Hand-over note: suction cup for packing robots

The customer builds robot grippers for packing lines and sells spare cups in packs from its web shop. It needs a bellows vacuum suction cup in the 35 mm class. Leaking or wrongly fitted cups come back as returns, so an operator must be able to change one by hand, without tools or loose bits, and without a right way round.

The goods are corrugated board, dry sheet metal and plastic mouldings curved to a 40 mm radius. Each cup carries 1 kg at -60 kPa. The pumps can reach -90 kPa, where the cup must not cave in and must stand a pull of 28 N. The robot's swing adds about 10 N sideways at -60 kPa.

Stacks are uneven. With the load hanging on it, the cup must take up 10 mm of height, and it must settle on goods that lie 10 degrees off square. It must open again by itself when the vacuum is released.

Cups sit at 45 mm centres and must not touch. Free height is at most 30 mm below the tool's seating shoulder. Each cup weighs under 10 g, because the arms are fast.

The spigot stays on the tool and is fixed: a flat shoulder, then a stem 9.4 mm in diameter and 2.8 mm long, then a barb 13.5 mm in diameter with a square back. Air is drawn through the spigot.

The halls are dry and dusty, at 10 to 40 °C. The cup rubs on board all day and is a wearing part. We expect 100,000 a year. It is a middle-priced product: buyers pay for grip and life, but they throw it away in the end.

We would make it with our usual range: rubber and plastics moulding, an own toolroom, turning, milling and stamping, and outside suppliers of compounds, springs, inserts, adhesives and metal parts.

The designer's answer:

**What the cup has to do at once**

The cup is seal, spring and load path together. At -60 kPa it lifts 1 kg, which is 9.8 N, through at least 10 mm. At -90 kPa it must stay round and pass 28 N into the spigot. These needs pull apart: a thin, soft wall closes easily and follows rough board, while a thick, firm one resists collapse.

No axis is driven. The robot's push and the vacuum bend the wall, and its own spring opens it.

**How many folds**

I use two folds of 32 mm rim diameter, 8.2 mm apart, above a flared lip of 37 mm. The folds are laid out to give 10 mm of travel and the lip's flattening another 3.7 mm.

One such fold gives about 5 mm, or 9 mm with the lip, which is short of the target. Cones half as long again would recover the travel, but the whole tilt would then fall on one fold. A third fold adds 8.2 mm to the 26.8 mm body, and 35 mm breaks the 30 mm height limit.

Closed height sets the real travel. The neck is 7 mm deep to where it opens into the folds. Three cones of at least 1.3 mm, a lip of about 1.5 mm and the 0.3 mm ribs beneath lie under it: 7 + 3.9 + 1.5 + 0.3 = 12.7 mm. That allows 14.1 mm at best, and the thicker upper waist takes some of it.

Tilt needs room between the rims. At 15 degrees a rim edge moves 16 × sin 15° = 4.1 mm, and the gap between the rims is 6.2 mm.

**One rubber or two**

A cup made wholly of a 30 Shore A compound would follow board well. But its shear modulus is about 0.36 MPa, against 1.15 MPa at 60 Shore A. I estimate that the firm folds go oval at -95 kPa. In the soft compound that falls to 95 × 0.36 / 1.15 = 30 kPa, below even the normal working vacuum. A cup wholly of 60 Shore A stands up, but its lip is about three times as stiff against flutes and creases.

So the bellows is 60 Shore A and the lip 30 Shore A. Both are thermoplastic polyurethane (TPU), which wears well on dusty board and fuses to itself. Silicone's heat resistance is of no use at 40 °C, and it tears and wears sooner.

**Walls that close but do not cave in**

The cones slope at 40 degrees and are 1.3 mm thick where they meet the rims. At the start of the lift, the mean fold diameter of about 25 mm gives 491 mm² × 0.06 MPa = 29 N. The load takes 9.8 N throughout, and the spring about 5 N after 10 mm, at an estimated 0.5 N/mm. The effective diameter shrinks as the folds close, so little is in hand at the end.

Extra thickness goes mainly where it stiffens a ring or carries load, because 10 g allows just 8.3 cm³ at 1.2 g/cm³. Two cones thicken by 8 degrees into the upper waist, which becomes a ring 2.1 mm thick. The upper cone thickens to about 2 mm toward the neck. The lower waist stays at 1.3 mm as a hinge. Its section is π × 20.6 × 1.33 = 86 mm², so 28 N stresses it to only 0.33 MPa. Bending and buckling govern here, not tension.

**Holding on to the spigot**

The neck is plain rubber that snaps over the barb, so there is no clip or insert to lose, and it fits at any turn. The bore is 8.5 mm and stretches 10.6% on the 9.4 mm stem, which makes the static seal over a 1.3 mm land below a 0.3 mm lead-in. Below it the bore steps out to 9.6 mm, down to a square face behind the barb.

The flange is 3 mm thick in a 2.8 mm gap, so it is nipped by 0.2 mm, and by more where the two 0.3 mm pads on the seating face meet the shoulder. The socket below is 12.8 mm and grips the 13.5 mm barb, which steadies the cup and seals a second time. The barb bears on about 56 mm² of flange, so 28 N gives 0.5 MPa. I estimate that the flange lets go at 48 N.

**Bonding the lip clear of the hinge**

A butt joint at the lower waist would put the bond in the part that bends most. Instead the firm compound forms the whole waist and runs on as a foot under the lip. The soft compound starts at 23.2 mm diameter on top, and the foot ends at 29 mm underneath. The overlap is 4 mm long on the slope, with a 0.7 mm step at each end so that neither compound runs out to a feather edge. The bond area is about 327 mm², so 28 N is 0.09 MPa on average.

Glue would add a step and a possible leak path to every cup. Moulding the lip onto the hot foot avoids both.

**Two shots on one loose core**

At 100,000 a year, about 400 a working day, steel injection moulds pay for themselves. The outside waists need side slides, which leave fine ridges down the folds and round the rims. The round pad on the seating face takes the first gate, so the melt runs from the thick neck to the thin foot. An oblong pad lies opposite.

The folds are deep undercuts inside. A loose core forms them and stays in the body for the second shot, where it backs the wall against the melt. The finished cup is then blown off with air. The upper waist, 17.9 mm inside, must stretch over a core crest of 26.4 mm, or 47%. Every step in the neck widens downward, so nothing there hooks on the core.

The lip's gate sits on its blunt 1 mm edge, clear of the sealing underside. Eight bumps, 0.3 mm high, keep the closed lower fold from sticking to the lip.

**Air path, assembly and service**

Nothing is bought but the two compounds, and the cup has no hose or cable. Air passes through waists of 19.3 and 17.9 mm into the spigot. Under the foot, 24 radial ribs, 0.3 mm high, keep channels open out to its 29 mm edge when the lip lies flat. The foot spans at most 2.7 mm between them and sags by an estimated 0.1 mm at -60 kPa. Shallow grooves in the core form the ribs. The order is: mould the bellows, mould the lip onto it, strip the core, trim the gates, and check samples for leaks and bond. The operator pushes the cup on until the flange seats, and pulls it off when worn.

**Check against the brief**

- **1 kg at -60 kPa:** met on flat, airtight goods. Counting only the lower waist's 19.3 mm opening, 292 mm² × 0.06 MPa = 17.5 N, or 1.8 times the weight. Whether the lip holds that vacuum on corrugated board is to be tested.
- **28 N at -90 kPa:** to be tested. The same opening alone gives 26 N, which is short. The ribs carry the vacuum out to 29 mm, for 661 mm² × 0.09 MPa = 59 N.
- **No caving in at -90 kPa:** to be tested. The estimate of -95 kPa leaves little margin, and at 55 Shore A it drops to -78 kPa. The body must be bought at 60 or slightly over.
- **10 mm of height under load:** to be tested. I estimate 11.8 mm at -60 kPa, and 10.1 mm if the body is 5 points harder, after the 0.3 mm that the ribs take. Hardness is thus squeezed from both sides.
- **10 degrees off square:** to be tested. There is room for 15 degrees with the folds open and less as they close, and sealing while tilted needs samples.
- **10 N sideways:** to be tested. The closed folds roll under side load, by an estimated 3 mm. The load can also slide and fly off: at a friction of 0.5, the 17.5 N less the weight holds only 3.9 N. So the ribs under the foot carry the vacuum out to its 29 mm edge, for (661 mm² × 0.06 MPa - 9.8 N) × 0.5 = 14.9 N. Whether their channels stay open on soft board is part of the test.
- **40 mm radius:** to be tested. The work falls away 4.5 mm at the lip's edge. Much tighter curves are doubtful.
- **Opening by itself:** to be tested, with the bumps in place.
- **45 mm centres:** met. The lip is 37 mm free and spreads to about 39 mm when flat, which leaves 6 mm; the swing rolls neighbouring cups the same way.
- **Height under 30 mm:** met, at 27.1 mm over the pads.
- **Mass under 10 g:** met, at 7 to 8 g.
- **Changing by hand:** to be tested. The bore must pass a 13.5 mm barb, at an estimated 50 N when wetted.
- **10 to 40 °C:** not met yet. The polyurethane itself stands it, but it softens as it warms, and the thin margin against caving in at -90 kPa may be gone at 40 °C. A 5% loss of stiffness is enough. Before release, the upper waist's ring must be thickened until the cup stays round there, and the 10 mm of travel confirmed again with the ribs in place, at 10 °C, where the body is stiffest, since this costs some. How thick the ring must be has still to be worked out, against that travel and the 47% stretch over the core. The model does not yet have the thicker ring.
- **Wear and flexing life:** to be tested. The ribs under the foot rub on the goods too. Once they are worn away, the sideways hold can fall back to 3.9 N, so the test must show how long they last and when to change the cup.
- **Middle price:** not costed. Two moulds and a loose core cost more than a one-shot cup.

design.py (build123d, millimetres) builds the pieces and their assembly, and ends with product, the parts list, where each made piece names the folder of its shop programs. Its other words: bodies: what moves as one, the first standing still; joins: how the copies of a body hold; joints: a tree, each at 0 in the pose drawn; holds_by: the pair that keeps a setting, or hand, or load; order: each copy with the way it comes from, and how far; show: about six seconds of the product at work; flexes: a piece that bends as the hinge; part_of: the larger machine; in_place: wound, tied or threaded where it sits; yearly: how many are made in a year; spec: the ratings, loads, sizes and flows of such a product; turn: leaves its place by turning; tools: tool points with their payload.

FILE: design.py
"""Dual-hardness bellows vacuum cup, 35 mm class, as sold without a fitting.

A firm polyurethane bellows carries the load and springs back; a soft lip is moulded onto it and seals on the work.
"""

import math

from build123d import *


HEIGHT = 26.8
STROKE = 13.7
FOLD_STROKE = 10  # the folds' share; the lip's flattening gives the rest
TILT = 15  # each way
CUP_TURN = -58

# The two compounds: the walls are sized for these hardnesses
BODY_SHORE_A = 60
LIP_SHORE_A = 30

STEM_D = 9.4
STEM_L = 2.8  # from the fitting's shoulder to the square back of its barb
BARB_D = 13.5

# Neck
NECK_D = 20.5
NECK_DRAFT = 1
NECK_EDGE_R = 0.2
NECK_ROOT_R = 2
BORE_D = 8.5  # stretched 10% on the stem, where it seals
BORE_H = 1.6
BORE_LEAD_IN = 0.3
RELIEF_D = 9.6  # under the sealing land the bore steps out, down to the square face that catches the barb
FLANGE_NIP = 0.2  # the flange is squeezed between shoulder and barb
BARB_GRIP = 0.7  # interference of the socket on the barb's rim, which steadies the cup and is a second seal
SOCKET_DEPTH = 7  # from the seating face; it opens straight into the folds, so nothing in the neck hooks on the core
SOCKET_ROOT_R = 0.3
SOCKET_R = 0.5

# Two low pads on the seating face, one round and one oblong
PAD_CIRCLE_D = 15
PAD_ANGLE = 10
PAD_H = 0.3
ROUND_PAD_D = 3.4
OBLONG_PAD_L = 3.2
OBLONG_PAD_W = 1.5
OBLONG_PAD_R = 0.2

# Folds
RIM_D = 32
RIM_T = 2
RIM_R = 0.9
LOWER_RIM_Z = 9.5
FOLD_PITCH = 8.2
FOLD_ANGLE = 40
SHOULDER_D = 29  # where the cones meet the rims
WAIST_R = 0.5
THROAT_R = 2.1  # inside each waist
CREASE_R = 0.5  # inside each rim
WALL = 1.3  # at the shoulders; thin enough for -60 kPa to close the folds with the payload hanging on them
WALL_TAPER = 8  # two cones thicken into the upper waist, a ring that keeps the open folds round at -90 kPa
ROOF_IN_ANGLE = 30  # the upper cone thickens toward the neck, which it carries the load into
SEAM_W = 0.25  # the fine ridges that the mould's joints leave, down the folds and round each rim
SEAM_H = 0.06
RIM_SEAM_H = 0.1

# Lip
LIP_D = 37
LIP_ANGLE = 28
LIP_EDGE_T = 1
LIP_EDGE_R = 0.3
LIP_UNDER_ANGLE = 25  # the underside is smooth outside the foot's ribs, and the lip thickens toward the waist
LIP_LAND = 0.7  # from the edge to where the underside starts to rise

# Bond: the firm compound runs right round the lower waist and on as a foot under the lip, which laps over it clear of the hinge
LAP_INNER_D = 23.2  # where the soft compound starts on the upper side
LAP_OUTER_D = 29  # where the foot ends on the underside, inside the sealing band
LAP_STEP = 0.7  # each compound ends in a square step
LAP_R = 0.3

# Bumps on the lip keep the lower fold from sticking to it
BUMPS = 8
BUMP_CIRCLE_D = 28.5
BUMP_ANGLE = 28
BUMP_D = 2.2
BUMP_H = 0.3

# Low radial ribs under the foot carry the vacuum out to its edge when the lip lies flat
RIBS = 24
RIB_CIRCLE_D = 25.2  # through the middle of the ribs, which end just inside the foot's edge
RIB_ANGLE = 7.5
RIB_L = 3.7
RIB_W = 1
RIB_H = 0.3

UPPER_RIM_Z = LOWER_RIM_Z + FOLD_PITCH
SOCKET_D = BARB_D - BARB_GRIP
FLANGE_T = STEM_L + FLANGE_NIP
FLANGE_Z = HEIGHT - FLANGE_T
CEILING_Z = HEIGHT - SOCKET_DEPTH
PIVOT_Z = LOWER_RIM_Z - RIM_T / 2


class Slope:
    """A conical face in section: the line through (r, z) that rises outward at this angle."""

    def __init__(self, r, z, angle):
        self.angle = angle
        self.rise = math.tan(math.radians(angle))
        self.apex = z - r * self.rise

    def at_r(self, r):
        return r, self.apex + r * self.rise

    def at_z(self, z):
        return (z - self.apex) / self.rise, z

    def meet(self, other):
        return self.at_r((other.apex - self.apex) / (self.rise - other.rise))

    def offset(self, above):
        return Slope(0, self.apex + above / math.cos(math.radians(self.angle)), self.angle)

    def beside(self, r, above):
        """The point that stands square above the face at radius r."""
        point = Vector(self.at_r(r)) + Vector(0, above).rotate(Axis.Z, self.angle)
        return point.X, point.Y


# The cones from the neck down, outside and inside
NECK_SIDE = Slope(NECK_D / 2, HEIGHT, NECK_DRAFT - 90)
UPPER_ROOF = Slope(SHOULDER_D / 2, UPPER_RIM_Z + RIM_T / 2, -FOLD_ANGLE)
UPPER_FLOOR = Slope(SHOULDER_D / 2, UPPER_RIM_Z - RIM_T / 2, FOLD_ANGLE)
LOWER_ROOF = Slope(SHOULDER_D / 2, LOWER_RIM_Z + RIM_T / 2, -FOLD_ANGLE)
LOWER_FLOOR = Slope(SHOULDER_D / 2, LOWER_RIM_Z - RIM_T / 2, FOLD_ANGLE)
LIP_TOP = Slope(LIP_D / 2, LIP_EDGE_T, -LIP_ANGLE)
SOCKET_SIDE = Slope(SOCKET_D / 2, FLANGE_Z, NECK_DRAFT - 90)
UPPER_FLOOR_IN = Slope(*UPPER_FLOOR.beside(SHOULDER_D / 2, WALL), FOLD_ANGLE - WALL_TAPER)
UPPER_ROOF_IN = Slope(*UPPER_FLOOR_IN.at_z(UPPER_RIM_Z), -ROOF_IN_ANGLE)
LOWER_ROOF_IN = Slope(*LOWER_ROOF.beside(SHOULDER_D / 2, -WALL), WALL_TAPER - FOLD_ANGLE)
LOWER_FLOOR_IN = LOWER_FLOOR.offset(WALL)
LIP_UNDER = Slope(LIP_D / 2 - LIP_LAND, 0, -LIP_UNDER_ANGLE)


def wall_section():
    """Half section of the whole cup: x is the radius, y the height."""
    mouth = (BORE_D / 2, HEIGHT)
    neck_edge = (NECK_D / 2, HEIGHT)
    neck_root = NECK_SIDE.meet(UPPER_ROOF)
    upper_rim, lower_rim = (
        [(SHOULDER_D / 2, z + RIM_T / 2), (RIM_D / 2, z + RIM_T / 2), (RIM_D / 2, z - RIM_T / 2), (SHOULDER_D / 2, z - RIM_T / 2)]
        for z in (UPPER_RIM_Z, LOWER_RIM_Z)
    )
    upper_waist, lower_waist = UPPER_FLOOR.meet(LOWER_ROOF), LOWER_FLOOR.meet(LIP_TOP)
    lip_edge = [(LIP_D / 2, LIP_EDGE_T), (LIP_D / 2, 0)]
    outside = [mouth, neck_edge, neck_root, *upper_rim, upper_waist, *lower_rim, lower_waist, *lip_edge]

    flange = [(BORE_D / 2, HEIGHT - BORE_H), (RELIEF_D / 2, HEIGHT - BORE_H), (RELIEF_D / 2, FLANGE_Z)]
    socket_root = SOCKET_SIDE.at_z(FLANGE_Z)
    ceiling = [SOCKET_SIDE.at_z(CEILING_Z), UPPER_ROOF_IN.at_z(CEILING_Z)]
    upper_crease, lower_crease = UPPER_ROOF_IN.meet(UPPER_FLOOR_IN), LOWER_ROOF_IN.meet(LOWER_FLOOR_IN)
    upper_throat, lower_throat = UPPER_FLOOR_IN.meet(LOWER_ROOF_IN), LOWER_FLOOR_IN.meet(LIP_UNDER)
    inside = [*flange, socket_root, *ceiling, upper_crease, upper_throat, lower_crease, lower_throat, LIP_UNDER.at_z(0)]

    with BuildSketch() as section:
        def corners(*points):
            return [section.vertices().sort_by_distance(point)[0] for point in points]

        Polygon(*inside, *reversed(outside), align=None)
        chamfer(corners(mouth), BORE_LEAD_IN)
        fillet(corners(neck_edge), NECK_EDGE_R)
        fillet(corners(neck_root), NECK_ROOT_R)
        fillet(corners(socket_root), SOCKET_ROOT_R)
        fillet(corners(*ceiling), SOCKET_R)
        fillet(corners(*upper_rim[1:3], *lower_rim[1:3]), RIM_R)
        fillet(corners(upper_crease, lower_crease), CREASE_R)
        fillet(corners(upper_waist, lower_waist), WAIST_R)
        fillet(corners(upper_throat, lower_throat), THROAT_R)
        fillet(corners(*lip_edge), LIP_EDGE_R)
    return section.sketch


def soft_zone():
    """The lip's share of the section: all that lies outside the stepped lap."""
    lap = [LIP_TOP.beside(LAP_INNER_D / 2, -LAP_STEP), LIP_UNDER.beside(LAP_OUTER_D / 2, LAP_STEP)]
    above, below = LIP_TOP.beside(LAP_INNER_D / 2, LAP_R), LIP_UNDER.beside(LAP_OUTER_D / 2, -LAP_R)
    with BuildSketch() as zone:
        Polygon(above, *lap, below, LIP_UNDER.at_r(LIP_D), (LIP_D, above[1]), align=None)
        fillet([zone.vertices().sort_by_distance(point)[0] for point in lap], LAP_R)
    return zone.sketch


def air_section():
    """Half section of the vacuum room inside the cup."""
    wall = wall_section()
    with BuildSketch() as air:
        Rectangle(LIP_D / 2 - LIP_LAND, HEIGHT, align=Align.MIN)
        add(wall, mode=Mode.SUBTRACT)
    return air.faces().sort_by(Axis.X)[0]


def seam_section():
    """A skin over the outside of the folds, from the middle of the lower rim to that of the upper."""
    wall, air = wall_section(), air_section()
    with BuildSketch() as inner_side:
        add(air)
        offset(amount=SEAM_W)
    with BuildSketch() as seam:
        add(wall)
        offset(amount=SEAM_H)
        add(inner_side.sketch, mode=Mode.SUBTRACT)
        with Locations((0, LOWER_RIM_Z)):
            Rectangle(RIM_D, FOLD_PITCH, align=Align.MIN, mode=Mode.INTERSECT)
    return seam.sketch


def make_bellows():
    wall, soft, seam = wall_section(), soft_zone(), seam_section()
    rib_r, rib_z = LIP_UNDER.at_r(RIB_CIRCLE_D / 2)
    with BuildPart() as bellows:
        # Neck, two folds and the foot that the lip is bonded to
        with BuildSketch(Plane.XZ):
            add(wall)
            add(soft, mode=Mode.SUBTRACT)
        revolve(axis=Axis.Z)

        # Ribs under the foot, sunk to half their depth in it
        with PolarLocations(rib_r, RIBS, RIB_ANGLE):
            with Locations(Location((0, 0, rib_z), (0, LIP_UNDER_ANGLE, 0))):
                Box(RIB_L, RIB_W, 2 * RIB_H)

        # Pads on the seating face
        with BuildSketch(Plane.XY.offset(HEIGHT).rotated((0, 0, PAD_ANGLE))):
            with Locations((PAD_CIRCLE_D / 2, 0)):
                Circle(ROUND_PAD_D / 2)
            with Locations((-PAD_CIRCLE_D / 2, 0)):
                RectangleRounded(OBLONG_PAD_W, OBLONG_PAD_L, OBLONG_PAD_R)
        extrude(amount=PAD_H)

        # Seam at the front, and its twin at the back
        with BuildSketch(Plane.XZ):
            add(seam)
            mirror(about=Plane.YZ)
        extrude(amount=SEAM_W / 2, both=True)

        # Seam round the crown of each rim
        with BuildSketch(Plane.XZ):
            with Locations((RIM_D / 2, LOWER_RIM_Z), (RIM_D / 2, UPPER_RIM_Z)):
                Rectangle(2 * RIM_SEAM_H, SEAM_W)
        revolve(axis=Axis.Z)
    return bellows.part


def make_lip():
    wall, soft = wall_section(), soft_zone()
    ball_r = (BUMP_D**2 / 4 + BUMP_H**2) / (2 * BUMP_H)
    seat_r, seat_z = LIP_TOP.at_r(BUMP_CIRCLE_D / 2)
    with BuildPart() as bump:
        with Locations((0, 0, BUMP_H - ball_r)):
            Sphere(ball_r)
        split(bisect_by=Plane.XY.offset(-BUMP_H))
    with BuildPart() as lip:
        # Flared skirt, which laps over the bellows' foot
        with BuildSketch(Plane.XZ):
            add(wall)
            add(soft, mode=Mode.INTERSECT)
        revolve(axis=Axis.Z)

        # Ring of bumps, square to the upper side
        with PolarLocations(seat_r, BUMPS, BUMP_ANGLE):
            with Locations(Location((0, 0, seat_z), (0, LIP_ANGLE, 0))):
                add(bump.part)
    return lip.part


if __name__ == "__main__":
    assembly = Compound(children=[
        Location((0, 0, 0), (0, 0, CUP_TURN)) * make_bellows(),  # Bellows-1
        Location((0, 0, 0), (0, 0, CUP_TURN)) * make_lip(),  # Lip-1
    ])

product = {
    "name": "Bellows vacuum suction cup, 35 mm, dual hardness",
    "yearly": 100000,
    "part_of": "robot vacuum gripper",
    "pieces": {
        "Bellows": {"folder": "bellows", "material": "TPU", "compound": "clear soft polyester TPU", "shore_a": BODY_SHORE_A, "finish": "#2a9a44 translucent plastic"},
        "Lip": {"folder": "lip", "material": "TPU", "compound": "plasticised super-soft polyester TPU, overmoulding grade", "shore_a": LIP_SHORE_A, "finish": "#f9da45 plastic"},
    },
    "bodies": {"lip": ["Lip-1"], "neck": ["Bellows-1"]},  # only the top of the bellows moves with the neck; its foot stays with the lip
    "joins": [["Lip-1", "Bellows-1", "overmould"]],
    # No axis is driven: the robot's push and the vacuum close and tilt the folds, and their own spring opens them.
    # Nothing slides or pivots: the wall bends, and stops where the folds lie on one another and on the flattened lip
    "joints": [
        {
            "name": "folds",
            "type": "turn-slide",
            "on": "lip",
            "moves": "neck",
            "at": [0, 0, PIVOT_Z],
            "axis": [0, 0, -1],
            "about": [0, 1, 0],  # the cup tilts about every cross axis, and less as its folds close
            "range": {"slide": [0, STROKE], "turn": [-TILT, TILT]},
            "flexes": "Bellows-1",  # the lip bends too, and gives about a quarter of the stroke
            "holds_by": "load",
        },
    ],
    "tools": [{"on": "Lip-1", "at": [0, 0, 0], "payload_kg": 1}],
    "order": [
        {"put": ["Bellows-1"]},
        {"put": ["Lip-1"], "in_place": "poured"},  # injected onto the bellows in the second mould
    ],
    "show": [
        {"move": {"folds.turn": TILT}, "seconds": 0.8},
        {"move": {"folds.turn": -TILT}, "seconds": 1.2},
        {"move": {"folds.turn": 0}, "seconds": 0.7},
        {"move": {"folds.slide": FOLD_STROKE}, "seconds": 1.4},
        {"move": {"folds.slide": FOLD_STROKE}, "seconds": 0.8},
        {"move": {"folds.slide": 0}, "seconds": 1.1},
    ],
    "spec": {
        "size": [LIP_D, LIP_D, HEIGHT + PAD_H],
        "grams": 8,
        "loads": [{"on": "Bellows-1", "newtons": 28, "way": [0, 0, 1], "at": [0, 0, FLANGE_Z]}],
        "flows": [{"of": "air", "bar": -0.9, "in": [0, 0, LIP_EDGE_T], "out": [0, 0, HEIGHT - BORE_H / 2], "bore": 8}],
    },
}
